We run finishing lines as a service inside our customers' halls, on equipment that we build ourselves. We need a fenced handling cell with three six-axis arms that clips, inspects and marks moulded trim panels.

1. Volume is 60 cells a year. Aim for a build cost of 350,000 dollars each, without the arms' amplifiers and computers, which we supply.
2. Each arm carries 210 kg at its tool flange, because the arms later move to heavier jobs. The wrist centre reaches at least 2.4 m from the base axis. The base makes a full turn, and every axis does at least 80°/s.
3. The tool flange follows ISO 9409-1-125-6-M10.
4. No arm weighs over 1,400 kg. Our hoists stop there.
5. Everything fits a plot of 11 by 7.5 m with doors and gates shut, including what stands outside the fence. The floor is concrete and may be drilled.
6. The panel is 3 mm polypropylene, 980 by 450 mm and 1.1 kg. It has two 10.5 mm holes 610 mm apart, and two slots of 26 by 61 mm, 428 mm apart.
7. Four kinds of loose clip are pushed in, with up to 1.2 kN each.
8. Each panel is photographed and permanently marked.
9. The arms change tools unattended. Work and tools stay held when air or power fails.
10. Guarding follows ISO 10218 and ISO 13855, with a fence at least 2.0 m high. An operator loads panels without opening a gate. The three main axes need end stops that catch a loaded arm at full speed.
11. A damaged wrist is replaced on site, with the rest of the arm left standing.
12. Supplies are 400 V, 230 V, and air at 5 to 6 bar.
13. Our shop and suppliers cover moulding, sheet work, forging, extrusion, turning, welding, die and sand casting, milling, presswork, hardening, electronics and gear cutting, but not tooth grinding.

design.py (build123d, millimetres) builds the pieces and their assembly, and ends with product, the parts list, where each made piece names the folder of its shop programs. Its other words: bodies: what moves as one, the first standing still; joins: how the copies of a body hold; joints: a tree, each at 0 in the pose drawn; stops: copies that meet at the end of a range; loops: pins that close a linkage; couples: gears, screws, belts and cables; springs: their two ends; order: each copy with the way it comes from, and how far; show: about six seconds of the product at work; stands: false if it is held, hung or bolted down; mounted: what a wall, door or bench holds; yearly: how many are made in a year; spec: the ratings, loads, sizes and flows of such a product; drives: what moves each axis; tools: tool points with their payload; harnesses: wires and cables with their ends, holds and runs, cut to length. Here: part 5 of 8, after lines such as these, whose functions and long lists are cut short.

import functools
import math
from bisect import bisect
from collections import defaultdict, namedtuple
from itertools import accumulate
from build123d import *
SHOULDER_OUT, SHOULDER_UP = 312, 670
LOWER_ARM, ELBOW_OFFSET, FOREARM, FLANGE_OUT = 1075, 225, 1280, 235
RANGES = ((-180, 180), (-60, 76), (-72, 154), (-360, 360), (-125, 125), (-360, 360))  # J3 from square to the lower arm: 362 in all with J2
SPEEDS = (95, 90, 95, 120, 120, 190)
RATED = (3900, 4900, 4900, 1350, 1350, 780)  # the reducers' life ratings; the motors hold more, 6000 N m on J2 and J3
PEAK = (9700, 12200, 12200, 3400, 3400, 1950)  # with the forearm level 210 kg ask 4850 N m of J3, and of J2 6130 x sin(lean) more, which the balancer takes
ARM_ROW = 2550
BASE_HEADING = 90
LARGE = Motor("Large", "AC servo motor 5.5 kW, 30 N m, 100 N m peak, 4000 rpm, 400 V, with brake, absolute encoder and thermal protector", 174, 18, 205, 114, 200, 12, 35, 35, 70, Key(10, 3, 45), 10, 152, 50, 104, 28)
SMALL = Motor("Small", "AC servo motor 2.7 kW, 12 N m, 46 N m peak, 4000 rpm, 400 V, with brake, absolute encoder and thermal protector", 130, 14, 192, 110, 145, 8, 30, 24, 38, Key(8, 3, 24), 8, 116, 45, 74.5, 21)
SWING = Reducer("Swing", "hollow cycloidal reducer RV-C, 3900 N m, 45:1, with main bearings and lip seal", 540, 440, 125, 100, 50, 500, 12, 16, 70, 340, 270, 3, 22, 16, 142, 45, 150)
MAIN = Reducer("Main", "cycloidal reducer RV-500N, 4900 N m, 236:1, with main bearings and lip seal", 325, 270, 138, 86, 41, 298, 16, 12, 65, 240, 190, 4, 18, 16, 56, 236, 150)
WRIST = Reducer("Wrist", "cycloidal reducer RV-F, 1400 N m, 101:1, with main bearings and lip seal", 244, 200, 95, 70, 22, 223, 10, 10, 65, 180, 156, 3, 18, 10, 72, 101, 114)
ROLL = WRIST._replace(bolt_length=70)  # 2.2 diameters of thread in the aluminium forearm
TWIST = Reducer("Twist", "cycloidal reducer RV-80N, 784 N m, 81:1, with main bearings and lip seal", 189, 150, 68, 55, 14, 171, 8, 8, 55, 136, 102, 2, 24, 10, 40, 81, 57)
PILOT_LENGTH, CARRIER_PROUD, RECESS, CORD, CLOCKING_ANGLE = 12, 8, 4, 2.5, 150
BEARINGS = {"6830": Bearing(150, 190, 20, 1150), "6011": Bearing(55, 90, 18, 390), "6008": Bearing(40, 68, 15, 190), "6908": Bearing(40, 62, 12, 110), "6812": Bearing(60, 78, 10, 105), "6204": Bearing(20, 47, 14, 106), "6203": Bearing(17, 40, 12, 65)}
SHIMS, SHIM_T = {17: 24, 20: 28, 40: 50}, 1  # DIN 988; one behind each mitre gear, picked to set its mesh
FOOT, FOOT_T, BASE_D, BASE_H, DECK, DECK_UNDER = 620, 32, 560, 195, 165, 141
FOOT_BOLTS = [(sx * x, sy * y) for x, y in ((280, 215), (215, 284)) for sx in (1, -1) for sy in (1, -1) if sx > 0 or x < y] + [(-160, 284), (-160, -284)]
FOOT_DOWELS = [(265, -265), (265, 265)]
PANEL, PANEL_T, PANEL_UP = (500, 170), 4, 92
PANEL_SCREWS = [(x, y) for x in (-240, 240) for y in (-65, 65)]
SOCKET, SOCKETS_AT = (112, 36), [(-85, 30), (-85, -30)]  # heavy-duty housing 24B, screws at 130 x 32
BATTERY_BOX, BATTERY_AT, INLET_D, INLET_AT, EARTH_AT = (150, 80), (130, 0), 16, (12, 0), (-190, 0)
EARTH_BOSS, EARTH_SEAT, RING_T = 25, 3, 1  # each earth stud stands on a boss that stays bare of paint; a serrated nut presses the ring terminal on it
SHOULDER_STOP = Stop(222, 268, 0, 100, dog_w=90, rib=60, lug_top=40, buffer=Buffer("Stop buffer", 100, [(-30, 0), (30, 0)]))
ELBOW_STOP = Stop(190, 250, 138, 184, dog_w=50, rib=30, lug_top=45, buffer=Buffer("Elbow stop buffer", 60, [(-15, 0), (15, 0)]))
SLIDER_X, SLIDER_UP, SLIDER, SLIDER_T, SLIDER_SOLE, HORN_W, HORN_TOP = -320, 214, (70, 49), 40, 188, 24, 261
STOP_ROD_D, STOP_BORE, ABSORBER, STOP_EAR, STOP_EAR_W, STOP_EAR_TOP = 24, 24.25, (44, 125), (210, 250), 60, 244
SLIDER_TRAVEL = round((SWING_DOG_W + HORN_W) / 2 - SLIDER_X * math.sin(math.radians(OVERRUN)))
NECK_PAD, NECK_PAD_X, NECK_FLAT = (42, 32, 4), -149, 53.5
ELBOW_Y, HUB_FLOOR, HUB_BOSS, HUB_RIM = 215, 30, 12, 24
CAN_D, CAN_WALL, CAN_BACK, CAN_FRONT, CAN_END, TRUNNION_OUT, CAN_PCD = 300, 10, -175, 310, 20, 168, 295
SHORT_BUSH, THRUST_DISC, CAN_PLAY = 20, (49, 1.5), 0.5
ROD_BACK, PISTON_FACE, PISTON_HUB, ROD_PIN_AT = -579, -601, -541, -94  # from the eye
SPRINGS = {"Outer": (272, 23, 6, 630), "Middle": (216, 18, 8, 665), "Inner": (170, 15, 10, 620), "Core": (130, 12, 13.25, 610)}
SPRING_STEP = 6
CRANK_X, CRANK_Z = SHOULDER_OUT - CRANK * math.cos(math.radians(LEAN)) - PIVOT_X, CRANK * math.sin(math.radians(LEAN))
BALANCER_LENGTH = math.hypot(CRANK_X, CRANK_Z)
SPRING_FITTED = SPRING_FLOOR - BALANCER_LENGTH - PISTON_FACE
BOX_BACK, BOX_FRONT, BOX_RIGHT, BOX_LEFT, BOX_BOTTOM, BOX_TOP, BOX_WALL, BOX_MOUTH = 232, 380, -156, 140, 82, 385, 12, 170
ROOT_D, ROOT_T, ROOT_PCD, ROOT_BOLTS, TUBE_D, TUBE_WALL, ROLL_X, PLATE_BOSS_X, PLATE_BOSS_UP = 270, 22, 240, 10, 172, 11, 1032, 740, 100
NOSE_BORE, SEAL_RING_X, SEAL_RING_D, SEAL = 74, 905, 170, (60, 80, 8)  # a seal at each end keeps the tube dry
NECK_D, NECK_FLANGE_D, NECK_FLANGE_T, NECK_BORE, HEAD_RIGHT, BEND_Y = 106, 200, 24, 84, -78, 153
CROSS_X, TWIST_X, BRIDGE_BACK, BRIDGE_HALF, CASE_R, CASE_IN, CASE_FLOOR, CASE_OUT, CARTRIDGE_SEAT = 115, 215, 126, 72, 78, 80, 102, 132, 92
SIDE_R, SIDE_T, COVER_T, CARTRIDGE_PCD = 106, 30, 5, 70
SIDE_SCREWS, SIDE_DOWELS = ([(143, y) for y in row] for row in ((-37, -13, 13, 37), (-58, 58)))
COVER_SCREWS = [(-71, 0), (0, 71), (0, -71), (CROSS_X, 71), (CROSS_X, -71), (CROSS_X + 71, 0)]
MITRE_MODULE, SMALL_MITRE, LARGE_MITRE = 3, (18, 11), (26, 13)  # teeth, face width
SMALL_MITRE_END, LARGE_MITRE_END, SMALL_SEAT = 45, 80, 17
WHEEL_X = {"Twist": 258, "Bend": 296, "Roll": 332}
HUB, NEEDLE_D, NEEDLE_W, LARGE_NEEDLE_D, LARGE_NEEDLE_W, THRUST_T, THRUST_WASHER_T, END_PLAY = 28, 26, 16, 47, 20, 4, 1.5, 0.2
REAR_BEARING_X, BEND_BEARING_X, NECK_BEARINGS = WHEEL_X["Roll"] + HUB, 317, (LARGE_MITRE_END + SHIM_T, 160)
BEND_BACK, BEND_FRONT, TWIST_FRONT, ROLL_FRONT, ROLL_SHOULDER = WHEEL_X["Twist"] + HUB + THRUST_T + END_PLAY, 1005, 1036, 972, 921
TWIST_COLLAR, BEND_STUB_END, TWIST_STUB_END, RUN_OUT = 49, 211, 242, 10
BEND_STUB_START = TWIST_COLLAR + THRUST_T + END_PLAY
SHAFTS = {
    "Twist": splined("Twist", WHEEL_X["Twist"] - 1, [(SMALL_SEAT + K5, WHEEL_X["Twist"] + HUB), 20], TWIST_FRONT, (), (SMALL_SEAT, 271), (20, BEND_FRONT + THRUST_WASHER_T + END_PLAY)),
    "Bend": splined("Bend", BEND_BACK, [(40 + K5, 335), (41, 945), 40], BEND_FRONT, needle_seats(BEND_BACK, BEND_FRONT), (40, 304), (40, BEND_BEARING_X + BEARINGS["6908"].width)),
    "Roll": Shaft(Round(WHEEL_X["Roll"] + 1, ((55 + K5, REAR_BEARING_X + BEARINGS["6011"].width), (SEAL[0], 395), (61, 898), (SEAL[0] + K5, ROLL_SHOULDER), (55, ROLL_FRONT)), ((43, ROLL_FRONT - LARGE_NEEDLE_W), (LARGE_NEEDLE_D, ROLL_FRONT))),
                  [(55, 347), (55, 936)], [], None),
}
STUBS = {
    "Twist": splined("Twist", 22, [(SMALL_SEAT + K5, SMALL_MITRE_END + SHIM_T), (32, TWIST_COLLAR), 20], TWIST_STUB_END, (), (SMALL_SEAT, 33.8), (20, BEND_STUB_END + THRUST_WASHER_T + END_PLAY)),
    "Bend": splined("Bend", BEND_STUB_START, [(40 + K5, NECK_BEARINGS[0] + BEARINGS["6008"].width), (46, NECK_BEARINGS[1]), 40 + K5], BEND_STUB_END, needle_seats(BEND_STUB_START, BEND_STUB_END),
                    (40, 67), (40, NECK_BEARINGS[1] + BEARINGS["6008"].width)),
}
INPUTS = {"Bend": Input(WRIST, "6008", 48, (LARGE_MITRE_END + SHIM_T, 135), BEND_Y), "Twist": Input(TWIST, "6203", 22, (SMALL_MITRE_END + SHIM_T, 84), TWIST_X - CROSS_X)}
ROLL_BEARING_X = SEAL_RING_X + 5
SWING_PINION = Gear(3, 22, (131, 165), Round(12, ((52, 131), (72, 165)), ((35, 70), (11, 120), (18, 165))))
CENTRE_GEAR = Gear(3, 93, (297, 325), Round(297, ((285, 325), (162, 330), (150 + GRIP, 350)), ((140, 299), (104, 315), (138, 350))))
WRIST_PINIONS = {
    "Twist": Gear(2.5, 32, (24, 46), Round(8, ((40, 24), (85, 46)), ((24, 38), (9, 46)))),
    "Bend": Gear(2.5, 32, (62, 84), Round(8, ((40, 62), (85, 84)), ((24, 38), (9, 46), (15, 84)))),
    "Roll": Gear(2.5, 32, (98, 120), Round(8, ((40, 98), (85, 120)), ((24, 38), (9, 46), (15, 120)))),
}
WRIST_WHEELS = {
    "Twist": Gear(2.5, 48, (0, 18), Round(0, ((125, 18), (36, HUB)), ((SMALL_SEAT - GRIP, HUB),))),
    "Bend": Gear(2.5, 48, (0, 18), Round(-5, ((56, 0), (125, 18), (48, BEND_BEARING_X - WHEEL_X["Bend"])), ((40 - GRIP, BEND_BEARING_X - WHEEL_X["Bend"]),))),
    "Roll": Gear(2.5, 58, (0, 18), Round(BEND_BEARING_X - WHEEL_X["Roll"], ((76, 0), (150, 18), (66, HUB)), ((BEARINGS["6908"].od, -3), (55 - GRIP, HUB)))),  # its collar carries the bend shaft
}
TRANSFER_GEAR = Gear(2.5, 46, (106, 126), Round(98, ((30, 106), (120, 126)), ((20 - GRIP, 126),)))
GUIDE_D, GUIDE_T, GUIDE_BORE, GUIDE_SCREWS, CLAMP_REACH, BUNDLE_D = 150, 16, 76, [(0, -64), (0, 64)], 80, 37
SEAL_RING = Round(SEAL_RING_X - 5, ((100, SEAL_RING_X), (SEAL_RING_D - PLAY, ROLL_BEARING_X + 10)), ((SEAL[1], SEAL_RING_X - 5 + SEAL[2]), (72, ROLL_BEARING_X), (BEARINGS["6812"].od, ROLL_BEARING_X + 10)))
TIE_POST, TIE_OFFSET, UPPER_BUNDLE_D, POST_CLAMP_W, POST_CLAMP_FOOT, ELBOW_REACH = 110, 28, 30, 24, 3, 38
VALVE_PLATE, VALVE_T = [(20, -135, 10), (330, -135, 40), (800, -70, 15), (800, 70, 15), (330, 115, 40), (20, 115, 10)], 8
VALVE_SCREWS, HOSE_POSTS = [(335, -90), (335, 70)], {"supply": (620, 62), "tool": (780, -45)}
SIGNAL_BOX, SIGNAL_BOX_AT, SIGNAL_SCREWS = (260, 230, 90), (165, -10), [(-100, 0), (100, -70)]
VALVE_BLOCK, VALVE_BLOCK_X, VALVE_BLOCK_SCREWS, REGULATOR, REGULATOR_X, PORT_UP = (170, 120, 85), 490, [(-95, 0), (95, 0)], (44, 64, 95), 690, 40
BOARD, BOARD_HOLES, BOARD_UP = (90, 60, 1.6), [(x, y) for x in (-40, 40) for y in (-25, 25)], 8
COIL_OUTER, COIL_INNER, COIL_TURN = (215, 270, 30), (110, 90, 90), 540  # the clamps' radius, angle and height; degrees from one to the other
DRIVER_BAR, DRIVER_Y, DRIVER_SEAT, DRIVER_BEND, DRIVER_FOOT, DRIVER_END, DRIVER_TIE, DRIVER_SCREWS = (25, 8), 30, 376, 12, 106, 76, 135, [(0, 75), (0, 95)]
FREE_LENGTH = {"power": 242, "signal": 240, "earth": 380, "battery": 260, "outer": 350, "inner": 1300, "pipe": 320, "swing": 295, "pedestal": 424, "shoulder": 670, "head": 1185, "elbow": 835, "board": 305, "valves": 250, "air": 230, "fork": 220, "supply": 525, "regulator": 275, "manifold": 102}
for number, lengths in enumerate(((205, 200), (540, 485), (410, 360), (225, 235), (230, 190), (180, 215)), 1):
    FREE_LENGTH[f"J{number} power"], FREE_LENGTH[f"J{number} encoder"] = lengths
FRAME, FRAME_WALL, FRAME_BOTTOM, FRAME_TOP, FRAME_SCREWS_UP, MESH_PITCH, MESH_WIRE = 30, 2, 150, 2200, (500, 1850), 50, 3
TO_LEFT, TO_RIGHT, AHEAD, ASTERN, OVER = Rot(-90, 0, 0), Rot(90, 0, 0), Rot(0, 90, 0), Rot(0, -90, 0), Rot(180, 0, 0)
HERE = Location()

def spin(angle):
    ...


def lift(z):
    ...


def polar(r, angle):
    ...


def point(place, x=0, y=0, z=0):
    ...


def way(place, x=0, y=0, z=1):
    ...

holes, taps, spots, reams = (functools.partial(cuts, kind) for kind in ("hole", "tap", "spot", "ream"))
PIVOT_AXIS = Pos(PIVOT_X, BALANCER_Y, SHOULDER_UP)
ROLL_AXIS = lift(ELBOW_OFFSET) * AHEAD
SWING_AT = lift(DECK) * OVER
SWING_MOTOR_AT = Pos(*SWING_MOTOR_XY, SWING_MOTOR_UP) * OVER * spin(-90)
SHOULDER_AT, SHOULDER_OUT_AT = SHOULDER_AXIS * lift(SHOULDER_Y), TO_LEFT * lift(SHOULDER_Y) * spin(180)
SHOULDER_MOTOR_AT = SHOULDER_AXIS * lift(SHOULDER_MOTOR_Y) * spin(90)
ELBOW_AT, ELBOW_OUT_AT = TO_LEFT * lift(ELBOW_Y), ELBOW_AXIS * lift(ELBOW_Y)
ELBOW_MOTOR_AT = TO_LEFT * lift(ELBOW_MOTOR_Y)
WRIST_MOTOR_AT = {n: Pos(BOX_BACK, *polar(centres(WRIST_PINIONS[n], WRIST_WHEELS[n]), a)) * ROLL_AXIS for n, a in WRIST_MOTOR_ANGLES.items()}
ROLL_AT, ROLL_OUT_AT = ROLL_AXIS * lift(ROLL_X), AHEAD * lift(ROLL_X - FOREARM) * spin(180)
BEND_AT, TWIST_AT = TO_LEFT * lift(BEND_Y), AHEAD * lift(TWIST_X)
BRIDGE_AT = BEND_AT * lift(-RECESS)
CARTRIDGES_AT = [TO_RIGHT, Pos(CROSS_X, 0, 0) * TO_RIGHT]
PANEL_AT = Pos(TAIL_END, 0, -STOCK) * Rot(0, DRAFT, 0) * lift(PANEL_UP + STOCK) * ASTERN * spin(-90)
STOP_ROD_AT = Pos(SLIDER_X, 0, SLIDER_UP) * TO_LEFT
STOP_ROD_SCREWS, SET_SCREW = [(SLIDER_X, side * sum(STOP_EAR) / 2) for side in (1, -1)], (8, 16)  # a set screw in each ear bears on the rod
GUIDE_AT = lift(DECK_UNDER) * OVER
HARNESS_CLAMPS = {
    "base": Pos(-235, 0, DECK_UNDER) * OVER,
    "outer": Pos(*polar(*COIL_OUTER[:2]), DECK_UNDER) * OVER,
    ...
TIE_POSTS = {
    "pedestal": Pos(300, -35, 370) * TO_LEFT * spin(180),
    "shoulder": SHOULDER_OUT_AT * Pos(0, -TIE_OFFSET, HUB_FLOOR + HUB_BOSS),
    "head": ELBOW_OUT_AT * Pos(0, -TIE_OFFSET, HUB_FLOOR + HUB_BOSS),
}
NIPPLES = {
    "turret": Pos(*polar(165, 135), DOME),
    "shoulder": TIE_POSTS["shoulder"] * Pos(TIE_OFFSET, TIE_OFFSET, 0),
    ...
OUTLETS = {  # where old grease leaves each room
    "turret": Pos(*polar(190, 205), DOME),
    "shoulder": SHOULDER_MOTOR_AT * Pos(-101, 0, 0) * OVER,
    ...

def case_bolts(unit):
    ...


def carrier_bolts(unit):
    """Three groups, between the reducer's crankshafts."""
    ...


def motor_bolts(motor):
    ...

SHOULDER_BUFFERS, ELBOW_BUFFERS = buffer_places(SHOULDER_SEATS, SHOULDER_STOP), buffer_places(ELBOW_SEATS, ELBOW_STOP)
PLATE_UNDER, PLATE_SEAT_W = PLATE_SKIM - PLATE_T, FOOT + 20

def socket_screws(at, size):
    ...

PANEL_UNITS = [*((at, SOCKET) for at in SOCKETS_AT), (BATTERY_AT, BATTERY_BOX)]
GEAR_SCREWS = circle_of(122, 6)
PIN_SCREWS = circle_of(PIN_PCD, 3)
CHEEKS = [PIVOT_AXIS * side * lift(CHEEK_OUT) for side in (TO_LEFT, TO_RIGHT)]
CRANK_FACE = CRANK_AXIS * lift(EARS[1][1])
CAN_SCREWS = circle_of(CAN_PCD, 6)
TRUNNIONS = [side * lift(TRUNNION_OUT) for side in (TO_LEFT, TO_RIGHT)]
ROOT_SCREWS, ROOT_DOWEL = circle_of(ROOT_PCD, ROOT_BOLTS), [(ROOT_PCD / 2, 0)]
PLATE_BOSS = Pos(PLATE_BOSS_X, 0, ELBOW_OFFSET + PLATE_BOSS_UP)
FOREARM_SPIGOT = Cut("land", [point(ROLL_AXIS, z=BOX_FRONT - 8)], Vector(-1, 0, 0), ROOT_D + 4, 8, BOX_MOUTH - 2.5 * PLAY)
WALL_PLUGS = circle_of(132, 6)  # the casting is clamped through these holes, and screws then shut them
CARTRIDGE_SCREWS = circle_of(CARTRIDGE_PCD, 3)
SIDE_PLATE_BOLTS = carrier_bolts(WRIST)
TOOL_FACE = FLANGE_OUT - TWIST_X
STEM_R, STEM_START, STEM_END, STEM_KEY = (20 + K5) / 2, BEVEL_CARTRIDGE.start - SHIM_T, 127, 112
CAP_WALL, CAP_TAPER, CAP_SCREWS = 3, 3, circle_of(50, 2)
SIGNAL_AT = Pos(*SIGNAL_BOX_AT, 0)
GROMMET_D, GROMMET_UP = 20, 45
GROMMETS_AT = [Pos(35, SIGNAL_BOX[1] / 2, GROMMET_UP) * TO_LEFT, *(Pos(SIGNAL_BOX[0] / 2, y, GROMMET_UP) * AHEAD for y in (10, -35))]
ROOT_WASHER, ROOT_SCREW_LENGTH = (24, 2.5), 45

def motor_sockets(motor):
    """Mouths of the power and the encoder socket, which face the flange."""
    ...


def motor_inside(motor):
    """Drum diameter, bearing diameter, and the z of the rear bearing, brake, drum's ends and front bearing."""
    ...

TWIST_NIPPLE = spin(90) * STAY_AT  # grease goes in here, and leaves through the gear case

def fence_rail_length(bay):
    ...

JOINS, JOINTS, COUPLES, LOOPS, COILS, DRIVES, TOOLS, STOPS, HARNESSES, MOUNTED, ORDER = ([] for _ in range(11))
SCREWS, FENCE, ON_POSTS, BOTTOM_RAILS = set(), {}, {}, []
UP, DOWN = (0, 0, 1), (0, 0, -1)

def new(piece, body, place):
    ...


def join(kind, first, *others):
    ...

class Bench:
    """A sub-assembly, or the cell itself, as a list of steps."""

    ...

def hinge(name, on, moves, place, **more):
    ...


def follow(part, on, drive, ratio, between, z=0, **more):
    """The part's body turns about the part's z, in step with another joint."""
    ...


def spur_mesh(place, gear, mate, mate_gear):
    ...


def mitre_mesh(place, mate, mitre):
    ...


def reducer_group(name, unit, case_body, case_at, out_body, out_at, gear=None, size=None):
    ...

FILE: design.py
def fit_input(group, axis, carrier, body, place):
    """The input gear of J5 or J6 with its bearings and its mitre. Gives both gears."""
    drive = INPUTS[axis]
    near = group.bearing(drive.bearing, place * lift(drive.seats[0]), body, carrier.body, -1, 60)
    gear = group.fit(f"{axis} reducer input", body, place)
    far = group.bearing(drive.bearing, place * lift(drive.seats[1]), body, carrier.body, 1, 40)
    group.fit(f"Shim {BEARINGS[drive.bearing].d}", body, place * lift(drive.seats[0] - SHIM_T), -1, 60)
    d, z = STUBS[axis].keys[0]
    group.key(gear, d, z)
    mitre = group.fit("Large mitre" if axis == "Bend" else "Small mitre", body, place, -1, 60)
    join("press", gear, mitre, near[0], far[0])
    join("glue", carrier, near[1], far[1])
    return gear, mitre


def bolt_reducer(bench, group, unit, body, place):
    bench.take(group, way(place), 250)
    bench.screw(unit.bolt, unit.bolt_length, body, place * lift(-unit.face), case_bolts(unit))


def press_wheel(bench, name, shaft):
    bench.key(shaft, *SHAFTS[name].keys[0])
    wheel = bench.fit(f"{name} wheel", shaft.body, shaft.place * lift(WHEEL_X[name]), -1, 60)
    join("press", shaft, wheel)
    return wheel


def fit_motor(bench, name, motor, body, place, turned_place, pinion, web):
    """A servo motor with its cap, seal and pinion. Gives stator, rotor and pinion."""
    group, kind, rotor_body = Bench(name + " motor"), motor.size + " motor", name + " rotor"
    _, _, rear, brake, _, _, nose = motor_inside(motor)
    back = place * lift(-motor.length) * OVER
    stator, rotor = new(kind + " stator", body, place), new(kind + " rotor", rotor_body, turned_place)
    bearings = [new(kind + " bearing", body, place * lift(z)) for z in (nose, rear)]
    group.put(stator, rotor, *bearings, new(kind + " brake", body, place * lift(brake)), new(kind + " encoder", body, back))
    group.fit(motor.size + " encoder cap", body, back, travel=60)
    group.screw(4, 10, body, back * lift(motor.cap_h), CAP_SCREWS)
    group.fit(f"O-ring {motor.pilot + 3}", body, place * lift(-0.3 * CORD), travel=90)
    gear = group.fit(pinion, rotor_body, turned_place, travel=80)
    group.screw(motor.draw, 70 if motor is LARGE else 25, rotor_body, turned_place * lift(web))
    bench.take(group, way(place, z=-1), 200)
    face, (*others, under_sockets) = place * lift(-motor.flange) * OVER, motor_bolts(motor)
    bench.screw(motor.bolt, motor.bolt_length, body, face, [under_sockets])
    bench.by_way_of(way(face, z=motor.bolt_length + 5), way(face, *under_sockets, 0) * 0.3, way(face, z=motor.length + motor.cap_h))
    bench.screw(motor.bolt, motor.bolt_length, body, face, others, motor.length + 2 * motor.cap_h)
    return stator, rotor, gear

class Arm:

    def __init__(self, tag, x, pose):
        self.tag, self.pose, self.motors, self.posts, self.sleeves = tag, pose, {}, {}, {}
        self.turret, self.lower, self.elbow, self.wrist, self.tilt, self.flange = (f"{tag} {link}" for link in ("turret", "lower arm", "elbow", "wrist", "tilt", "flange"))
        self.on_base = Pos(x, ARM_ROW, -PLATE_UNDER) * spin(BASE_HEADING)
        self.on_turret = self.on_base * spin(pose[0] - BASE_HEADING)
        self.on_lower = self.on_turret * Pos(SHOULDER_OUT, 0, SHOULDER_UP) * Rot(0, pose[1], 0)
        self.on_elbow = self.on_lower * lift(LOWER_ARM) * Rot(0, -pose[2], 0)
        self.on_wrist = self.on_elbow * Pos(FOREARM, 0, ELBOW_OFFSET) * Rot(pose[3], 0, 0)
        self.on_tilt = self.on_wrist * Rot(0, pose[4], 0)
        self.on_flange = self.on_tilt * TWIST_AT * spin(pose[5])
        links = ("ground", self.turret, self.lower, self.elbow, self.wrist, self.tilt, self.flange)
        axes = (self.on_base * lift(DECK), self.on_turret * SHOULDER_AT, self.on_elbow * ELBOW_AT * OVER, self.on_elbow * ROLL_AT, self.on_wrist * BEND_AT, self.on_flange)
        for k, angle in enumerate((pose[0] - BASE_HEADING, *pose[1:])):
            hinge(self.axis(k + 1), links[k], links[k + 1], axes[k], range=[end - angle for end in RANGES[k]])

    def axis(self, number):
        return f"{self.tag} J{number}"

    def post(self, bench, where, body, frame):
        tip = bench.fit("Tie post", body, frame * TIE_POSTS[where], travel=20).place * lift(TIE_POST)
        self.posts[where] = bench.fit("Post clamp", body, tip, travel=40)
        bench.screw(8, 16, body, tip * lift(POST_CLAMP_FOOT))

    def grease(self, bench, room, inlet, outlet, length=12):
        """A grease room's nipple, and the screw that shuts its outlet; each is given as (body, frame)."""
        bench.fit("Grease nipple", inlet[0], inlet[1] * NIPPLES[room], travel=20)
        bench.screw(8, length, outlet[0], outlet[1] * OUTLETS[room])

    def drive(self, number, stator, rotor, **more):
        self.motors[number] = stator
        DRIVES.append({"joint": self.axis(number), "by": [stator.name, rotor.name], "rated": RATED[number - 1], "peak": PEAK[number - 1], "speed": SPEEDS[number - 1], "brake": True, **more})

    def build_swing(self, stand):
        """Turret, swing reducer and base go together upside down, and are then turned over on to the assembly stand."""
        base, turret, gear_body = self.on_base, self.on_turret, f"{self.tag} centre gear"
        bench = Bench(f"{self.tag} swing unit")
        casting = bench.fit("Turret", self.turret, turret)
        join("press", casting, bench.fit("Pipe seal", self.turret, turret * lift(364) * OVER))
        # The bearing is pressed on by its inner ring while the gear lies on the press table; its outer ring slides into the turret with the reducer
        pack = Bench(f"{self.tag} centre gear pack")
        gear = pack.fit("Centre gear", gear_body, turret)
        inner, outer = pack.bearing("6830", turret * lift(330), gear_body, self.turret, 1)
        sleeve = new("Swing reducer input", gear_body, turret)
        group, carrier = reducer_group(self.axis(1), SWING, self.turret, turret * SWING_AT, "ground", base * SWING_AT, sleeve)
        group.take(pack, way(turret), 150)
        group.screw(8, 30, gear_body, turret * lift(315), GEAR_SCREWS)
        join("glue", casting, outer)  # all outer rings sit in retaining compound
        join("press", gear, inner)
        bolt_reducer(bench, group, SWING, self.turret, turret * SWING_AT)
        bench.fit("Cable pipe", "ground", base, -1, 260)
        bench.fit("Base", "ground", base, -1)
        bench.screw(16, 50, "ground", base * SWING_AT * lift(DECK - DECK_UNDER), carrier_bolts(SWING))
        bench.fit("Cable guide", "ground", base * GUIDE_AT)
        bench.screw(6, 16, "ground", base * GUIDE_AT * lift(GUIDE_T / 2), GUIDE_SCREWS)
        self.posts["base"] = bench.fit("Harness clamp", "ground", base * HARNESS_CLAMPS["base"], travel=20)
        self.posts["outer"] = bench.fit("Long harness clamp", "ground", base * HARNESS_CLAMPS["outer"], travel=20)
        self.posts["pipe"] = bench.fit("Coil driver", self.turret, turret)
        bench.by_way_of((0, 0, 200), way(turret, -15, 0, 0), (0, 0, 130))  # past the rear stop lug
        bench.screw(6, 20, self.turret, turret * lift(DRIVER_SEAT + DRIVER_BAR[1]), DRIVER_SCREWS)
        self.posts["inner"] = bench.fit("Harness clamp", self.turret, turret * HARNESS_CLAMPS["inner"])
        bench.by_way_of(way(turret, 0, 20, 0), (0, 0, -150))
        stand.take(bench, UP, 300)
        place, ratio = spur_mesh(turret * SWING_MOTOR_AT, SWING_PINION, gear.place, CENTRE_GEAR)
        stator, rotor, pinion = fit_motor(stand, self.axis(1), LARGE, self.turret, turret * SWING_MOTOR_AT, place, "Swing pinion", 120)
        follow(sleeve, self.turret, self.axis(1), -SWING.ratio, (sleeve, carrier), 340, unit=True)
        follow(rotor, self.turret, gear_body, ratio, (pinion, gear))
        self.drive(1, stator, rotor)
        self.posts["swing"] = stand.fit("Harness clamp", self.turret, turret * HARNESS_CLAMPS["swing"])
        stand.by_way_of(way(turret, 20, 0, 0), way(turret, 0, 450, 0))
        self.post(stand, "pedestal", self.turret, turret)
        self.build_swing_stop(stand)
        stand.buffers(SHOULDER_STOP.buffer, self.turret, [turret * place for place in SHOULDER_BUFFERS])
        self.grease(stand, "turret", (self.turret, turret), (self.turret, turret))

    def build_swing_stop(self, stand):
        along, body = self.on_base * STOP_ROD_AT, f"{self.tag} stop slider"
        slider = new("Stop slider", body, self.on_base * Pos(SLIDER_X, 0, SLIDER_UP) * ASTERN)
        tubes = [new("Crush tube", "ground", along * end * lift(SLIDER[0] / 2 + SLIDER_TRAVEL)) for end in (HERE, OVER)]
        stand.put(slider, *tubes)
        stand.by_way_of((0, 0, 2.5), way(self.on_base, -200, 0, 0))
        join("press", stand.fit("Stop rod", "ground", along, travel=2 * STOP_EAR[1] + 20), *tubes)
        stand.screw(*SET_SCREW, "ground", self.on_base * lift(SLIDER_UP + STOP_ROD_D / 2 + SET_SCREW[1]), STOP_ROD_SCREWS, piece="Set screw")
        hinge(body, "ground", body, along, type="slide", range=[-SLIDER_TRAVEL, SLIDER_TRAVEL], holds_by="load")
        STOPS.extend({"joint": body, "at": side * SLIDER_TRAVEL, "between": [slider.name, tube.name]} for side, tube in zip((1, -1), tubes))

    def direct_drive(self, bench, number, body, place, carrier):
        stator, rotor, gear = fit_motor(bench, self.axis(number), LARGE, body, place, place, "Main reducer input", 120)
        follow(rotor, body, self.axis(number), MAIN.ratio, (gear, carrier), unit=True)
        self.drive(number, stator, rotor)

    def build_shoulder(self, stand):
        turret, lower = self.on_turret, self.on_lower
        group, carrier = reducer_group(self.axis(2), MAIN, self.turret, turret * SHOULDER_AT, self.lower, lower * SHOULDER_OUT_AT)
        bolt_reducer(stand, group, MAIN, self.turret, turret * SHOULDER_AT)
        stand.fit("Lower arm", self.lower, lower, way(lower, 0, 1, 0), 300)
        stand.screw(16, 55, self.lower, lower * SHOULDER_OUT_AT * lift(HUB_FLOOR), carrier_bolts(MAIN))
        self.grease(stand, "shoulder", (self.lower, lower), (self.turret, turret))
        self.direct_drive(stand, 2, self.turret, turret * SHOULDER_MOTOR_AT, carrier)
        for hub in ("shoulder", "head"):
            self.post(stand, hub, self.lower, lower)

    def build_balancer(self, stand):
        can_body, rod_body, turret = f"{self.tag} balancer can", f"{self.tag} balancer rod", self.on_turret
        at = turret * PIVOT_AXIS * Rot(0, math.degrees(math.atan2(CRANK_X, CRANK_Z)), 0)
        eye_at, bench = at * lift(BALANCER_LENGTH), Bench(f"{self.tag} balancer")
        can = bench.fit("Balancer can", can_body, at)
        join("glue", can, *[bench.fit("Thrust disc", can_body, at * place * lift(-SHORT_BUSH - 1)) for place in TRUNNIONS])
        join("press", can, bench.fit("Long bush", can_body, at * lift(CAN_FRONT - 50)), *[bench.fit("Short bush", can_body, at * place * lift(-SHORT_BUSH)) for place in TRUNNIONS])
        join("glue", can, bench.fit("Spring seat", can_body, at, -1, 500))
        for k, which in enumerate(SPRINGS):
            spring = bench.fit(f"{which} spring", can_body, eye_at * lift(PISTON_FACE + SPRING_STEP * k), -1, 500)
            COILS.append({"copy": spring.name, "from": [rod_body, point(spring.place)], "to": [can_body, point(spring.place, z=SPRING_FITTED)]})
        join("press", bench.fit("Balancer piston", rod_body, eye_at, -1, 200), bench.fit("Balancer rod", rod_body, eye_at, -1, 600))
        eye = bench.fit("Rod eye", rod_body, eye_at, travel=60)
        join("press", eye, bench.fit("Spring pin", rod_body, eye_at * lift(ROD_PIN_AT) * TO_LEFT, travel=60), bench.fit("Long bush", rod_body, eye_at * TO_LEFT * lift(-25), travel=60))
        back = at * lift(CAN_BACK) * OVER
        bench.fit("Balancer cover", can_body, back)
        bench.screw(6, 16, can_body, back * lift(COVER_T), CAN_SCREWS)
        stand.take(bench, way(at, -0.5, 0, -1).normalized(), 500)
        for piece, body, place in (*(("Trunnion pin", self.turret, turret * cheek) for cheek in CHEEKS), ("Crank pin", self.lower, self.on_lower * CRANK_FACE)):
            stand.fit(piece, body, place)
            stand.screw(8, 20, body, place * lift(8), PIN_SCREWS)
        hinge(can_body, self.turret, can_body, at * TO_LEFT)
        JOINTS.append({"name": rod_body, "type": "slide", "on": can_body, "moves": rod_body, "at": point(at, z=CAN_FRONT - CAN_END), "axis": way(at)})
        LOOPS.append({"between": [rod_body, self.lower], "at": point(eye_at), "axis": way(at, 0, 1, 0)})

    def build_elbow(self, stand):
        elbow, bench = self.on_elbow, Bench(f"{self.tag} elbow unit")
        casting = bench.fit("Elbow housing", self.elbow, elbow)
        group, carrier = reducer_group(self.axis(3), MAIN, self.elbow, elbow * ELBOW_AT, self.lower, self.on_lower * ELBOW_OUT_AT)
        bolt_reducer(bench, group, MAIN, self.elbow, elbow * ELBOW_AT)
        self.posts["elbow"] = bench.fit("Elbow clamp", self.elbow, elbow * HARNESS_CLAMPS["elbow"], travel=20)
        bench.buffers(ELBOW_STOP.buffer, self.elbow, [elbow * place for place in ELBOW_BUFFERS])
        bench.clocking_pins(casting, elbow * ROLL_AXIS * lift(BOX_FRONT), ROOT_DOWEL)
        self.grease(bench, "elbow", (self.elbow, elbow), (self.elbow, elbow))
        stand.take(bench, way(elbow, 0, -1, 0), 200)
        stand.screw(16, 55, self.lower, self.on_lower * ELBOW_OUT_AT * lift(HUB_FLOOR), carrier_bolts(MAIN))
        self.grease(stand, "head", (self.lower, self.on_lower), (self.elbow, elbow))
        self.direct_drive(stand, 3, self.elbow, elbow * ELBOW_MOTOR_AT, carrier)

    def stub_pack(self):
        """The wrist's two stubs, one inside the other, with their mitre gears, their sleeves and the neck's cartridge."""
        bend_body, twist_body = f"{self.tag} bend stub", f"{self.tag} twist stub"
        astern = self.on_wrist * AHEAD * OVER
        bench, core = Bench(f"{self.tag} stub pack"), Bench(f"{self.tag} inner stub")
        bend = bench.fit("Bend stub", bend_body, astern)
        join("press", bend, bench.fit("Needle bearing", bend_body, astern * lift(BEND_STUB_START), -1, 30), bench.fit("Needle bearing", bend_body, astern * lift(BEND_STUB_END - NEEDLE_W), 1, 30))
        fore = bench.bearing("6008", astern * lift(NECK_BEARINGS[0]), bend_body, self.wrist, -1, 60)
        bench.fit("Shim 40", bend_body, astern * lift(LARGE_MITRE_END), -1, 40)
        bench.key(bend, *STUBS["Bend"].keys[0])
        large = bench.fit("Large mitre", bend_body, astern, -1, 60)
        cartridge = bench.fit("Neck cartridge", self.wrist, astern)
        aft = bench.bearing("6008", astern * lift(NECK_BEARINGS[1]), bend_body, self.wrist, 1)
        bench.circlip(bend, STUBS["Bend"], 40)
        join("press", bend, large, fore[0], aft[0])
        join("glue", cartridge, fore[1], aft[1])
        twist = core.fit("Twist stub", twist_body, astern)
        core.fit("Shim 17", twist_body, astern * lift(SMALL_MITRE_END), -1, 40)
        core.key(twist, *STUBS["Twist"].keys[0])
        small = core.fit("Small mitre", twist_body, astern, -1, 40)
        join("press", twist, small)
        core.fit("Thrust bearing", twist_body, astern * lift(TWIST_COLLAR), 1, 220)
        bench.take(core, way(astern, z=-1), 240)
        bench.fit("Thrust washer", twist_body, astern * lift(BEND_STUB_END + END_PLAY), 1, 60)
        bench.circlip(twist, STUBS["Twist"], 20)
        for name, stub in (("Twist", twist), ("Bend", bend)):
            self.sleeves[name] = bench.fit(f"{name} sleeve", stub.body, astern)
            join("glue", stub, self.sleeves[name])
        return bench, cartridge, large, small

    def shaft_pack(self):
        """The forearm's bend and twist shafts, one inside the other. Gives the pack, the shafts, their wheels and the outer ring of their rear bearing."""
        bend_body, twist_body = f"{self.tag} bend shaft", f"{self.tag} twist shaft"
        along = self.on_wrist * Pos(-FOREARM, 0, 0) * AHEAD
        bench, core, wheels = Bench(f"{self.tag} shaft pack"), Bench(f"{self.tag} inner shaft"), {}
        bend, twist = bench.fit("Bend shaft", bend_body, along), core.fit("Twist shaft", twist_body, along)
        join("press", bend, bench.fit("Needle bearing", bend_body, along * lift(BEND_BACK), -1, 30), bench.fit("Needle bearing", bend_body, along * lift(BEND_FRONT - NEEDLE_W), 1, 30))
        bench.circlip(bend, SHAFTS["Bend"], 40, -1)
        inner, outer = bench.bearing("6908", along * lift(BEND_BEARING_X), bend_body, f"{self.tag} roll shaft", -1, 60)
        join("press", bend, inner)
        core.fit("Thrust bearing", twist_body, along * lift(WHEEL_X["Twist"] + HUB), -1, 50)
        for name, group, shaft in (("Bend", bench, bend), ("Twist", core, twist)):
            wheels[name] = press_wheel(group, name, shaft)
        bench.take(core, way(along, z=-1), 800)
        bench.fit("Thrust washer", twist_body, along * lift(BEND_FRONT + END_PLAY), 1, 60)
        bench.circlip(twist, SHAFTS["Twist"], 20)
        return bench, {"Bend": bend, "Twist": twist}, wheels, outer

    def bevel_cartridge(self, bench, name, place, turned_place):
        body, group = f"{self.tag} {name}", Bench(f"{self.tag} {name} cartridge")
        sleeve = group.fit("Bevel cartridge", self.tilt, place)
        rings = [group.bearing("6204", place * lift(z), body, self.tilt, side, 30) for z, side in ((36, -1), (84, 1))]
        group.fit("Shim 20", body, place * lift(STEM_START), -1, 20)
        shaft = group.fit("Bevel shaft", body, turned_place, -1)
        group.key(shaft, 20, STEM_KEY, 60)
        bench.take(group, way(place), 150)
        bench.screw(5, 16, self.tilt, place * lift(98), CARTRIDGE_SCREWS)
        gear = bench.fit("Transfer gear", body, turned_place, travel=50)
        join("press", shaft, gear, *(ring[0] for ring in rings))
        join("glue", sleeve, *(ring[1] for ring in rings))
        return shaft, gear, sleeve

    def wrist_unit(self):
        wrist, tilt, bench = self.on_wrist, self.on_tilt, Bench(f"{self.tag} wrist unit")
        casting = bench.fit("Wrist body", self.wrist, wrist)
        join("glue", casting, *[bench.fit("Neck pad", self.wrist, wrist * side * Pos(NECK_PAD_X, 0, NECK_FLAT), travel=20) for side in (HERE, OVER)])
        pack, cartridge, large, small = self.stub_pack()
        bench.take(pack, way(wrist, -1, 0, 0), 260)
        trunnion_ring, outer = bench.bearing("6812", wrist * TO_RIGHT * lift(-HEAD_RIGHT - 20), self.tilt, self.wrist, 1, 40)
        join("glue", casting, outer)
        join("press", casting, cartridge, bench.fit("Trunnion seal", self.wrist, wrist * TO_LEFT * lift(HEAD_RIGHT + 1), -1, 30))
        # J5: one mitre pair into the reducer
        place, bend_ratio = mitre_mesh(wrist * TO_LEFT, large.place, LARGE_MITRE)
        group, bend_carrier = reducer_group(self.axis(5), WRIST, self.wrist, wrist * BEND_AT, self.tilt, tilt * BEND_AT * spin(-90), size="Bend")
        bend_input, bend_mitre = fit_input(group, "Bend", bend_carrier, f"{self.tag} bend input", place)
        bolt_reducer(bench, group, WRIST, self.wrist, wrist * BEND_AT)
        housing = bench.fit("Tilt housing", self.tilt, tilt, way(tilt, 1, 0, 0), 250)
        # J6: a mitre pair on to the J5 axis, a spur pair along the housing's side, and a mitre pair into the reducer
        axis_at, axis_ratio = mitre_mesh(tilt * CARTRIDGES_AT[0], small.place, SMALL_MITRE)
        cross_at, cross_ratio = spur_mesh(tilt * CARTRIDGES_AT[1], TRANSFER_GEAR, axis_at, TRANSFER_GEAR)
        input_at, input_ratio = mitre_mesh(tilt * Pos(CROSS_X, 0, 0) * AHEAD, cross_at, SMALL_MITRE)
        axis_shaft, axis_gear, trunnion = self.bevel_cartridge(bench, "axis shaft", tilt * CARTRIDGES_AT[0], axis_at)
        join("press", trunnion, trunnion_ring)
        cross_shaft, cross_gear, _ = self.bevel_cartridge(bench, "cross shaft", tilt * CARTRIDGES_AT[1], cross_at)
        bench.dowels(housing, tilt * BRIDGE_AT, SIDE_DOWELS)
        bench.fit("Side plate", self.tilt, tilt * BEND_AT)
        bench.screw(10, 45, self.tilt, tilt * BEND_AT * lift(SIDE_T - 8), SIDE_SCREWS)
        bench.screw(10, 40, self.tilt, tilt * BEND_AT * spin(-90) * lift(SIDE_T - 8), SIDE_PLATE_BOLTS)
        self.grease(bench, "wrist", (self.tilt, tilt), (self.tilt, tilt))
        bench.fit("Gear cover", self.tilt, tilt * TO_RIGHT * lift(CASE_OUT))
        bench.screw(6, 16, self.tilt, tilt * TO_RIGHT * lift(CASE_OUT + COVER_T), COVER_SCREWS)
        group, twist_carrier = reducer_group(self.axis(6), TWIST, self.tilt, tilt * TWIST_AT, self.flange, self.on_flange)
        twist_input, twist_mitre = fit_input(group, "Twist", twist_carrier, f"{self.tag} twist input", input_at)
        bolt_reducer(bench, group, TWIST, self.tilt, tilt * TWIST_AT)
        bench.fit("Grease nipple", self.tilt, tilt * TWIST_AT * TWIST_NIPPLE, travel=20)
        flange = bench.fit("Tool flange", self.flange, self.on_flange)
        bench.screw(10, 25, self.flange, self.on_flange * lift(TOOL_FACE - 11), carrier_bolts(TWIST))
        TOOLS.append({"on": flange.name, "at": point(self.on_flange, z=TOOL_FACE), "payload_kg": 210})
        follow(bend_input, self.wrist, self.axis(5), WRIST.ratio, (bend_input, bend_carrier), 100, unit=True)
        follow(large, self.elbow, bend_input.body, bend_ratio, (large, bend_mitre), 90)
        follow(twist_input, self.tilt, self.axis(6), TWIST.ratio, (twist_input, twist_carrier), 70, unit=True)
        follow(cross_shaft, self.tilt, twist_input.body, input_ratio, (cross_shaft, twist_mitre), 67)
        follow(axis_shaft, self.tilt, cross_shaft.body, cross_ratio, (axis_gear, cross_gear), 67)
        follow(small, self.elbow, axis_shaft.body, axis_ratio, (small, axis_shaft), 60)
        return bench

    def build_forearm(self, stand):
        elbow, along, bench, roll_body = self.on_elbow, self.on_elbow * ROLL_AXIS, Bench(f"{self.tag} forearm unit"), f"{self.tag} roll shaft"
        casting = bench.fit("Forearm", self.elbow, elbow)
        bench.screw(10, 16, self.elbow, along * lift(BOX_FRONT - FOREARM_SPIGOT.depth) * OVER, WALL_PLUGS)
        join("press", casting, bench.fit("Forearm seal", self.elbow, along * lift(BOX_FRONT + SEAL[2]) * OVER, travel=40))
        inner, outer = bench.bearing("6011", along * lift(REAR_BEARING_X), roll_body, self.elbow, -1, 40)
        roll = bench.fit("Roll shaft", roll_body, along, travel=700)
        join("press", roll, inner, bench.fit("Large needle bearing", roll_body, along * lift(ROLL_FRONT - LARGE_NEEDLE_W), travel=30))
        sealed = Bench(f"{self.tag} seal ring")
        ring = sealed.fit("Seal ring", self.elbow, along)
        join("press", ring, sealed.fit("Forearm seal", self.elbow, along * lift(SEAL_RING.start), -1, 30))
        bench.take(sealed, way(along), 150)
        front = bench.bearing("6812", along * lift(ROLL_BEARING_X), roll_body, self.elbow, 1)
        join("press", roll, front[0])
        join("glue", ring, front[1])
        join("glue", casting, outer, ring)
        bench.key(roll, *SHAFTS["Roll"].keys[1], 120)
        sun = new("Roll reducer input", roll_body, elbow * ROLL_AT)
        group, carrier = reducer_group(self.axis(4), ROLL, self.elbow, elbow * ROLL_AT, self.wrist, self.on_wrist * ROLL_OUT_AT, sun)
        bolt_reducer(bench, group, ROLL, self.elbow, elbow * ROLL_AT)
        follow(roll, self.elbow, self.axis(4), ROLL.ratio, (sun, carrier), REAR_BEARING_X, unit=True)
        pack, shafts, wheels, rear = self.shaft_pack()
        wheels["Roll"] = press_wheel(bench, "Roll", roll)
        bench.take(pack, way(along, z=-1), 760)
        join("glue", wheels["Roll"], rear)
        stand.take(bench, way(along), 150)
        stand.screw_round(12, ROOT_SCREW_LENGTH, self.elbow, along * lift(BOX_FRONT + ROOT_T), ROOT_SCREWS, "Washer screw")
        stand.take(self.wrist_unit(), way(along), 120)
        stand.screw_round(10, 40, self.wrist, self.on_wrist * ROLL_OUT_AT * lift(NECK_FLANGE_T), carrier_bolts(ROLL))
        self.grease(stand, "forearm", (self.elbow, elbow), (self.wrist, self.on_wrist), 10)
        for name, shaft in shafts.items():  # the splines; the stubs count their turns facing astern
            follow(shaft, self.elbow, self.sleeves[name].body, -1, (shaft, self.sleeves[name]), BEND_BEARING_X)
        # Each motor follows its own axis. The controller also turns the J5 and J6 motors 1.5 degrees for each degree of J4, and the J6 motor for each of J5;
        # these shares, under 2% of a motor's turn, are left out of the couples
        for number, name in ((6, "Twist"), (5, "Bend"), (4, "Roll")):
            at, wheel = elbow * WRIST_MOTOR_AT[name], wheels[name]
            place, ratio = spur_mesh(at, WRIST_PINIONS[name], wheel.place, WRIST_WHEELS[name])
            stator, rotor, pinion = fit_motor(stand, self.axis(number), SMALL, self.elbow, at, place, f"{name} pinion", 46)
            follow(rotor, self.elbow, wheel.body, ratio, (pinion, wheel))
            self.drive(number, stator, rotor, **({"with": self.axis(number - 1)} if number > 4 else {}))

    def build_fittings(self, stand):
        top = self.on_elbow * lift(BOX_TOP + VALVE_T)
        box = top * SIGNAL_AT
        stand.fit("Plate spacer", self.elbow, self.on_elbow * PLATE_BOSS)
        stand.fit("Valve plate", self.elbow, top * lift(-VALVE_T))
        stand.screw(8, 20, self.elbow, top, VALVE_SCREWS)
        stand.screw(8, 80, self.elbow, top, [(PLATE_BOSS_X, 0)])
        for where, (x, y) in HOSE_POSTS.items():
            self.posts[where] = stand.fit("Conduit clamp" if where == "tool" else "Short tie post", self.elbow, top * Pos(x, y, 0) * spin(-30 * (where == "tool")), travel=20)
        self.regulator = stand.fit("Pressure regulator", self.elbow, top * Pos(REGULATOR_X, 0, 0))
        self.valves = stand.fit("Valve block", self.elbow, top * Pos(VALVE_BLOCK_X, 0, 0))
        stand.screw(6, 16, self.elbow, top * Pos(VALVE_BLOCK_X, 0, 8), VALVE_BLOCK_SCREWS)
        stand.put(*[new("Board standoff", self.elbow, box * Pos(x, y, 0)) for x, y in BOARD_HOLES], *[new("Box standoff", self.elbow, box * Pos(x, y, 0)) for x, y in SIGNAL_SCREWS], side=way(top))
        self.board = stand.fit("Signal board", self.elbow, box * lift(BOARD_UP))
        stand.screw(3, 6, self.elbow, box * lift(BOARD_UP + BOARD[2]), BOARD_HOLES)
        lid = Bench(f"{self.tag} signal box")
        lid.fit("Signal box", self.elbow, box)
        for place in GROMMETS_AT:
            lid.fit("Grommet", self.elbow, box * place, travel=20)
        stand.take(lid, way(top), 120)
        stand.screw(6, 12, self.elbow, box * lift(SIGNAL_BOX[2]), SIGNAL_SCREWS)
        panel = self.on_base * PANEL_AT * lift(PANEL_T)
        plate = Bench(f"{self.tag} connector plate")
        self.panel = plate.fit("Connector plate", "ground", self.on_base * PANEL_AT)
        self.earth = plate.fit("Earth stud", "ground", self.panel.place * Pos(*EARTH_AT, 0) * OVER, travel=20)
        join("weld", self.panel, self.earth)
        plate.fit("Earth nut", "ground", self.earth.place * lift(EARTH_SEAT + RING_T), travel=20)
        self.inlet = plate.fit("Air inlet", "ground", panel * Pos(*INLET_AT, 0), travel=30)
        plate.fit("Air inlet nut", "ground", self.inlet.place * lift(-PANEL_T) * OVER, travel=30)
        stand.take(plate, way(panel), 100)
        stand.screw(8, 16, "ground", panel, PANEL_SCREWS)
        self.sockets = [stand.fit("Base socket" if size is SOCKET else "Battery box", "ground", panel * Pos(*at, 0)) for at, size in PANEL_UNITS]
        stand.screw(4, 8, "ground", panel * lift(4), [p for unit in PANEL_UNITS for p in socket_screws(*unit)])

    def build(self, cell):
        """The arm is built and wired on a stand, and then craned on to its floor plate."""
        stand = Bench(f"{self.tag} arm")
        for stage in (self.build_swing, self.build_shoulder, self.build_elbow, self.build_forearm, self.build_balancer, self.build_fittings):
            stage(stand)
        MOUNTED.append(cell.fit("Floor plate", "ground", self.on_base))  # all that is mounted stands on floor anchors, which are left out
        cell.dowels(MOUNTED[-1], self.on_base, FOOT_DOWELS)
        cell.take(stand, UP, 50)
        cell.screw_round(20, 60, "ground", self.on_base * lift(FOOT_T), FOOT_BOLTS)

# Electrics of one arm. The controller feeds the two sockets on the base; its floor cables belong to the site:
#   power socket: U, V, W at up to 400 V (J1 to J3 10 A, J4 to J6 5 A), earth, and a 90 V brake pair (0.4 A) for each motor;
#   signal socket: 5 V (0.3 A) and a data pair for each encoder, and 24 V (0.5 A) for the signal board, with its outputs to the
#   valves (1 vacuum, 2 open the clamps, 3 unlock the changer, through the gripper's stand valve or, with no gripper on, the master's bypass valve) and its inputs from the tool (1 changer locked, 2 vacuum reached).
# The fused battery box's cable has a pair of cores for each encoder's 6 V contacts, and the power socket's last contact earths the arm at a stud of its own.
# Air at 6 bar runs from the inlet on the base, with the cables, to the regulator and the valves, and on to the tool changer.
# The cell: 230 V feed a 24 V 5 A supply in the PLC cabinet through a 6 A main switch, and this the touch screen and the safety PLC (3.9 A in all). That feeds and reads both
# guard locks, three stop stations, the light curtain, two scanners and the load table's dock. On two channels each it enables the controllers' stop units, the marker's interlock
# and the stations' dump valve, and it frees a gate only when all these report that they are off. A stop unit also reads its own stop and start buttons, and reports
# the stop to the PLC. It tells the drives at once to stop the arm, and 1 s later its contactors cut the amplifiers' supply and drop the brakes. After a stop nothing starts until the gate's reset button is pressed from outside.


def nets_of(name, nets):
    return [net if net[-1] == "V" else f"{name} {net}".upper().replace(" ", "_") for net in nets]


def socket(part, by, at, out):
    return {"on": part.name, "by": by, "at": point(part.place, *at), "out": way(part.place, *out)}


class Loom:
    """A harness, put together end by end and tie by tie."""

    PLUGS = {"ring": 15, "M12": 40, "M8": 32, "pluggable": 10, "RJ45": 22}  # how far they stand out
    COLOURS = ("brown", "white", "blue", "black", "grey", "pink", "violet")

    def __init__(self, name, **more):
        self.ends, self.holds, self.runs, self.wires, self.cables = {}, {}, [], [], []
        HARNESSES.append({"name": name, **more, **vars(self)})

    def tie(self, part, at, along):
        name = f"tie {len(self.holds) + 1}"
        self.holds[name] = {"tie": part.name, "at": Vector(at), "along": along}
        return name

    def spot(self, stop):
        if not isinstance(stop, str):
            return Vector(stop)
        end = self.ends.get(stop)
        return end["at"] + Vector(end["out"]) * self.PLUGS.get(end["by"].split()[0], 0) if end else self.holds[stop]["at"]

    def run(self, *stops, **more):
        """Ends and ties by name, with points between them. Each stretch is cut as long as its way, and a little more for each bend."""
        row, spots = [stops[0]], [self.spot(stops[0])]
        for stop in stops[1:]:
            spots.append(self.spot(stop))
            if isinstance(stop, str):
                row += [math.ceil(sum((b - a).length + 3 for a, b in zip(spots, spots[1:]))), *map(list, spots[1:-1]), stop]
                spots = spots[-1:]
        self.runs.append({"via": row, **more} if more else row)

    def cable(self, start, finish, mm2, d, nets, amps, first=1, kind="cable"):
        cores = [[net, str(first + k), str(k + 1), {"N": "blue", "PE": "green-yellow"}.get(net, colour), amps * (net != "PE")] for k, (net, colour) in enumerate(zip(nets, self.COLOURS))]
        self.cables.append({"kind": f"{len(nets)}x{mm2} {kind}", "d": d, "from": start, "to": finish, "cores": cores})


def hose(start, length, finish, after, spots=(), d=6, count=1):
    """Air hoses between two push-in ports, each given as (part, at, out). Without a length they are cut to their way."""
    loom = Loom(f"hose {len(HARNESSES) + 1} to {finish[0].name}", after=after.name)
    loom.ends.update({name: socket(part, "fitting", at, out) for name, (part, at, out) in (("in", start), ("out", finish))})
    if length:
        loom.runs.append(["in", length, *map(list, spots), "out"])
    else:
        loom.run("in", *spots, "out")
    loom.cables += [{"kind": f"PU hose {d}x{round(0.72 * d)}", "d": d, "from": "in", "to": "out"}] * count


def swing_coil(angle):
    """Points along the spiral under the deck, with J1 at an angle."""
    (outer, start, low), (inner, _, high), turn = COIL_OUTER, COIL_INNER, COIL_TURN + angle
    middle = 2 * (FREE_LENGTH["inner"] - 20) / math.radians(turn) - (outer + inner) / 2
    return [(*polar(middle + (outer - middle) * (1 - t) ** 3 + (inner - middle) * t**3, start + turn * t), low - 8 + (high - low + 8) * t**4) for t in (k / 12 for k in range(1, 12))]


def wire_arm(arm):
    base, turret, lower, elbow = arm.on_base, arm.on_turret, arm.on_lower, arm.on_elbow
    power, signal, battery = arm.sockets

    def via(frame, *spots):
        return [list(point(frame, *spot)) for spot in spots]

    def tie(where, frame, at, along):
        return {"tie": arm.posts[where].name, "at": point(frame, *at), "along": way(frame, *along)}

    def clamp(where, side, reach=CLAMP_REACH):
        return {"by": arm.posts[where].name, "at": point(arm.posts[where].place, z=reach), "along": way(arm.posts[where].place, side, 0, 0)}

    def post_clamp(where):
        return {"by": arm.posts[where].name, "at": point(arm.posts[where].place, 0, TIE_OFFSET, POST_CLAMP_FOOT - POST_CLAMP_W / 2), "along": way(arm.posts[where].place)}

    def run(start, finish, *spots):
        return [start, FREE_LENGTH[start if finish == "base" else finish], *spots, finish]

    ends = {name: {"on": arm.panel.name, "drawn": part.name, "by": "heavy-duty 46", "at": point(part.place, z=-30), "out": way(part.place, z=-1), "amps": 16, "mm2": 2.5, "keyed": "coding pins"}
            for name, part in (("power", power), ("signal", signal))}
    ends["battery"] = {"on": battery.name, "by": "mould", "at": point(battery.place, z=-70), "out": way(battery.place, z=-1)}
    ends["board"] = {"board": arm.board.name, "ref": "J1", "fitted_in_place": True}
    ends["earth"] = {**socket(arm.earth, "ring M6", (0, 0, EARTH_SEAT), (0, 1, 0)), "row": way(arm.earth.place)}
    ends["air"] = socket(arm.inlet, "fitting", (0, 0, -24), DOWN)
    ends["regulator"] = socket(arm.regulator, "fitting", (REGULATOR[0] / 2, 0, PORT_UP), (1, 0, 0))
    holds = {
        "base": clamp("base", 1),
        "swing": clamp("swing", -1),
        "outer": clamp("outer", 1, DECK_UNDER - COIL_OUTER[2]),
        "inner": clamp("inner", -1),
        "pipe": tie("pipe", turret, (0, DRIVER_Y - DRIVER_BAR[1] - BUNDLE_D / 2 - 0.5, DRIVER_TIE), (0, 0, 1)),
        **{where: post_clamp(where) for where in TIE_POSTS},
        "elbow": clamp("elbow", -1, ELBOW_REACH),
        "supply": tie("supply", arm.posts["supply"].place, (0, 12.5, PORT_UP), (1, 0, 0)),
        "fork": {"at": point(elbow, 205, 142, 290), "along": way(elbow)},
    }
    runs = [
        *(run(end, "base") for end in ("earth", "air")),
        *({"via": stretch, "cover": "braid"} for stretch in (
            run("base", "outer", *via(base, (-185, -25, 50), (-160, -110, 32), (-85, -195, 28))),
            run("outer", "inner", *via(base, *swing_coil(arm.pose[0] - BASE_HEADING))),
            run("inner", "pipe", *via(turret, (-62, 92, 90), (-90, 35, 86), (-55, -8, 82), (-15, -2, 92))),
            run("pipe", "swing"),
            *(run(end, "base") for end in ("power", "signal", "battery")),
            run("swing", "pedestal", *via(turret, (20, 5, 483), (72, 8, 502), (135, 3, 468), (190, -4, 412), (262, 2, 393))),
            run("pedestal", "shoulder", *via(turret, (305, 270, 393), (312, 415, 530), (312, 320, 665))),
            run("shoulder", "head", *via(lower, (0, 242, 22), (0, 224, 100), (0, 228, 250), (0, 240, 700), (0, 269, 930), (0, 286, 1020), (0, 318, 1065))),
            run("head", "elbow", *via(elbow, (25, 435, 20), (98, 475, 75), (170, 435, 130), (195, 330, 150))))),
        run("elbow", "fork", *via(elbow, (205, 65, 185), (205, 120, 222))),
        run("fork", "board", *via(elbow, (203, 142, 405), (200, 115, 438), (195, 70, 440))),
        run("fork", "supply", *via(elbow, (225, 150, 370), (330, 135, 428), (500, 80, 433))),
        run("supply", "regulator", *via(elbow, (735, 78, 433), (778, 40, 433), (745, 2, 433))),
    ]
    ways = {  # from the last tie to each motor's power plug and encoder plug
        1: ([(35, -60, 490)], [(12, -40, 500)]),
        2: ([(25, -25, 478), (75, -90, 520), (105, -135, 620), (160, -122, 690), (200, -72, 655)], [(30, -20, 468), (95, -85, 465), (170, -130, 465), (235, -120, 520), (255, -90, 555)]),
        3: ([(195, 55, 135), (185, 15, 60), (130, 5, -60), (80, -5, -85)], [(190, 55, 135), (180, 15, 70), (125, -10, -35)]),
        4: ([(190, 50, 175), (175, 0, 235)], [(190, 45, 165), (165, -20, 230)]),
        5: ([(200, 60, 185), (195, 95, 225), (165, 124, 255)], [(190, 65, 185), (175, 75, 225)]),
        6: ([(190, 45, 145), (170, -5, 126)], [(190, 45, 130), (165, -20, 95)]),
    }
    cables, backup = [], []
    for number, stator in sorted(arm.motors.items()):
        large, first = number <= 3, 6 * number - 5
        hold, frame = ("swing", turret) if number <= 2 else ("elbow", elbow)
        for kind, plug, place, spots in zip(("power", "encoder"), ("M23 6" if large else "M17 6", "M12 8"), motor_sockets(LARGE if large else SMALL), ways[number]):
            ends[f"J{number} {kind}"] = {"on": stator.name, "by": plug, "at": point(stator.place * place), "out": way(stator.place), "keyed": "by length and label"}
            runs.append(run(hold, f"J{number} {kind}", *via(frame, *spots)))
        amps = 10 if large else 5
        cores = (("U", "brown", amps), ("V", "black", amps), ("W", "grey", amps), ("PE", "green-yellow", 0), ("BRAKE+", "red 0.75 mm2", 0.4), ("BRAKE-", "blue 0.75 mm2", 0.4))
        cables.append({"kind": "6x2.5 robot cable" if large else "6x1 robot cable", "d": 11 if large else 8.4, "from": "power", "to": f"J{number} power",
                       "cores": [[f"J{number}_{net}", str(first + k), str(k + 1), colour, load] for k, (net, colour, load) in enumerate(cores)]})
        cores = ((f"J{number}_5V", "red", 0.3), ("0V", "black", 0.3), (f"J{number}_DATA+", "green", 0.02), (f"J{number}_DATA-", "yellow", 0.02), ("6V", "pink", 0.001), ("6V_RETURN", "grey", 0.001))
        cables.append({"kind": "6x0.25 screened robot cable", "d": 6, "from": "signal", "to": f"J{number} encoder",
                       "cores": [[net, str(first + k), str(k + 1), colour, load] for k, (net, colour, load) in enumerate(cores)]})
        backup += [[net, str(2 * number - 1 + k), str(first + 4 + k), colour, load] for k, (net, colour, load) in enumerate(cores[4:])]
    cables.append({"kind": "12x0.25 cable", "d": 7.4, "from": "battery", "to": "signal", "cores": backup})
    cores = (("+24V", "brown", 0.5), ("GND", "blue", 0.5), ("OUT1", "black", 0.05), ("OUT2", "white", 0.05), ("OUT3", "grey", 0.05), ("IN1", "pink", 0.01), ("IN2", "violet", 0.01))
    cables.append({"kind": "7x0.25 robot cable", "d": 5.9, "from": "signal", "to": "board", "cores": [[net, str(37 + k), str(k + 1), colour, load] for k, (net, colour, load) in enumerate(cores)]})
    wires = [["PE", "power.46", "earth.1", "2.5 mm2 green-yellow"]]
    cables.append({"kind": "PU hose 8x6", "d": 8, "from": "air", "to": "regulator"})
    HARNESSES.append({"name": f"{arm.tag} arm harness", "after": arm.board.name, "ends": ends, "holds": holds, "runs": runs, "wires": wires, "cables": cables})
    hose((arm.regulator, (-REGULATOR[0] / 2, 0, PORT_UP), (-1, 0, 0)), FREE_LENGTH["manifold"], (arm.valves, (VALVE_BLOCK[0] / 2, -30, PORT_UP), (1, 0, 0)), arm.board, d=8)
    cores = (("VALVE24V", "brown", 0.3), *cores[1:5])
    HARNESSES.append({
        "name": f"{arm.tag} valve lead", "after": arm.board.name,
        "ends": {"board": {"board": arm.board.name, "ref": "J2", "fitted_in_place": True},
                 "valves": {"on": arm.valves.name, "by": "M12 5", "at": point(arm.valves.place, -VALVE_BLOCK[0] / 2, 0, GROMMET_UP), "out": way(elbow, -1, 0, 0)}},
        "runs": [run("board", "valves", *via(elbow, (230, 0, 445), (295, 0, 438)))],
        "cables": [{"kind": "5x0.25 robot cable", "d": 5.2, "from": "board", "to": "valves", "cores": [[net, str(k + 1), pin, colour, load] for k, ((net, colour, load), pin) in enumerate(zip(cores, "13425"))]}],
    })


def weld_panel(name, bay, body, place):
    """A welded frame with its mesh, centred on the place, with the mesh toward +y."""
    bench, half = Bench(name), fence_rail_length(bay) / 2
    first = bench.fit("Fence stile", body, place * Pos(-half - FRAME / 2, 0, 0))
    rails = [new(f"Fence rail {bay}", body, place * Pos(-half, 0, z) * AHEAD) for z in (FRAME_BOTTOM + FRAME / 2, FRAME_TOP - FRAME / 2)]
    bench.put(*rails, side=way(place, 1, 0, 0), travel=30)
    second = bench.fit("Fence stile", body, place * Pos(half + FRAME / 2, 0, 0) * spin(180), way(place, 1, 0, 0), 30)
    mesh = bench.fit(f"Mesh {bay}", body, place * Pos(0, FRAME / 2, (FRAME_BOTTOM + FRAME_TOP) / 2), way(place, 0, 1, 0), 30)
    for rail in rails:
        join("weld", rail, first, second, mesh)  # MAG fillets; the mesh is spot-welded
    if body == "ground":
        BOTTOM_RAILS.append((rails[0], place, bay))
    return bench, (first, second), mesh


def rivet_nuts(cell, post, face, at):
    nuts = [new("Rivet nut", "ground", face * Pos(x, y, 0)) for x, y in at]
    cell.put(*nuts, side=way(face), travel=20)
    join("stake", post, *nuts)
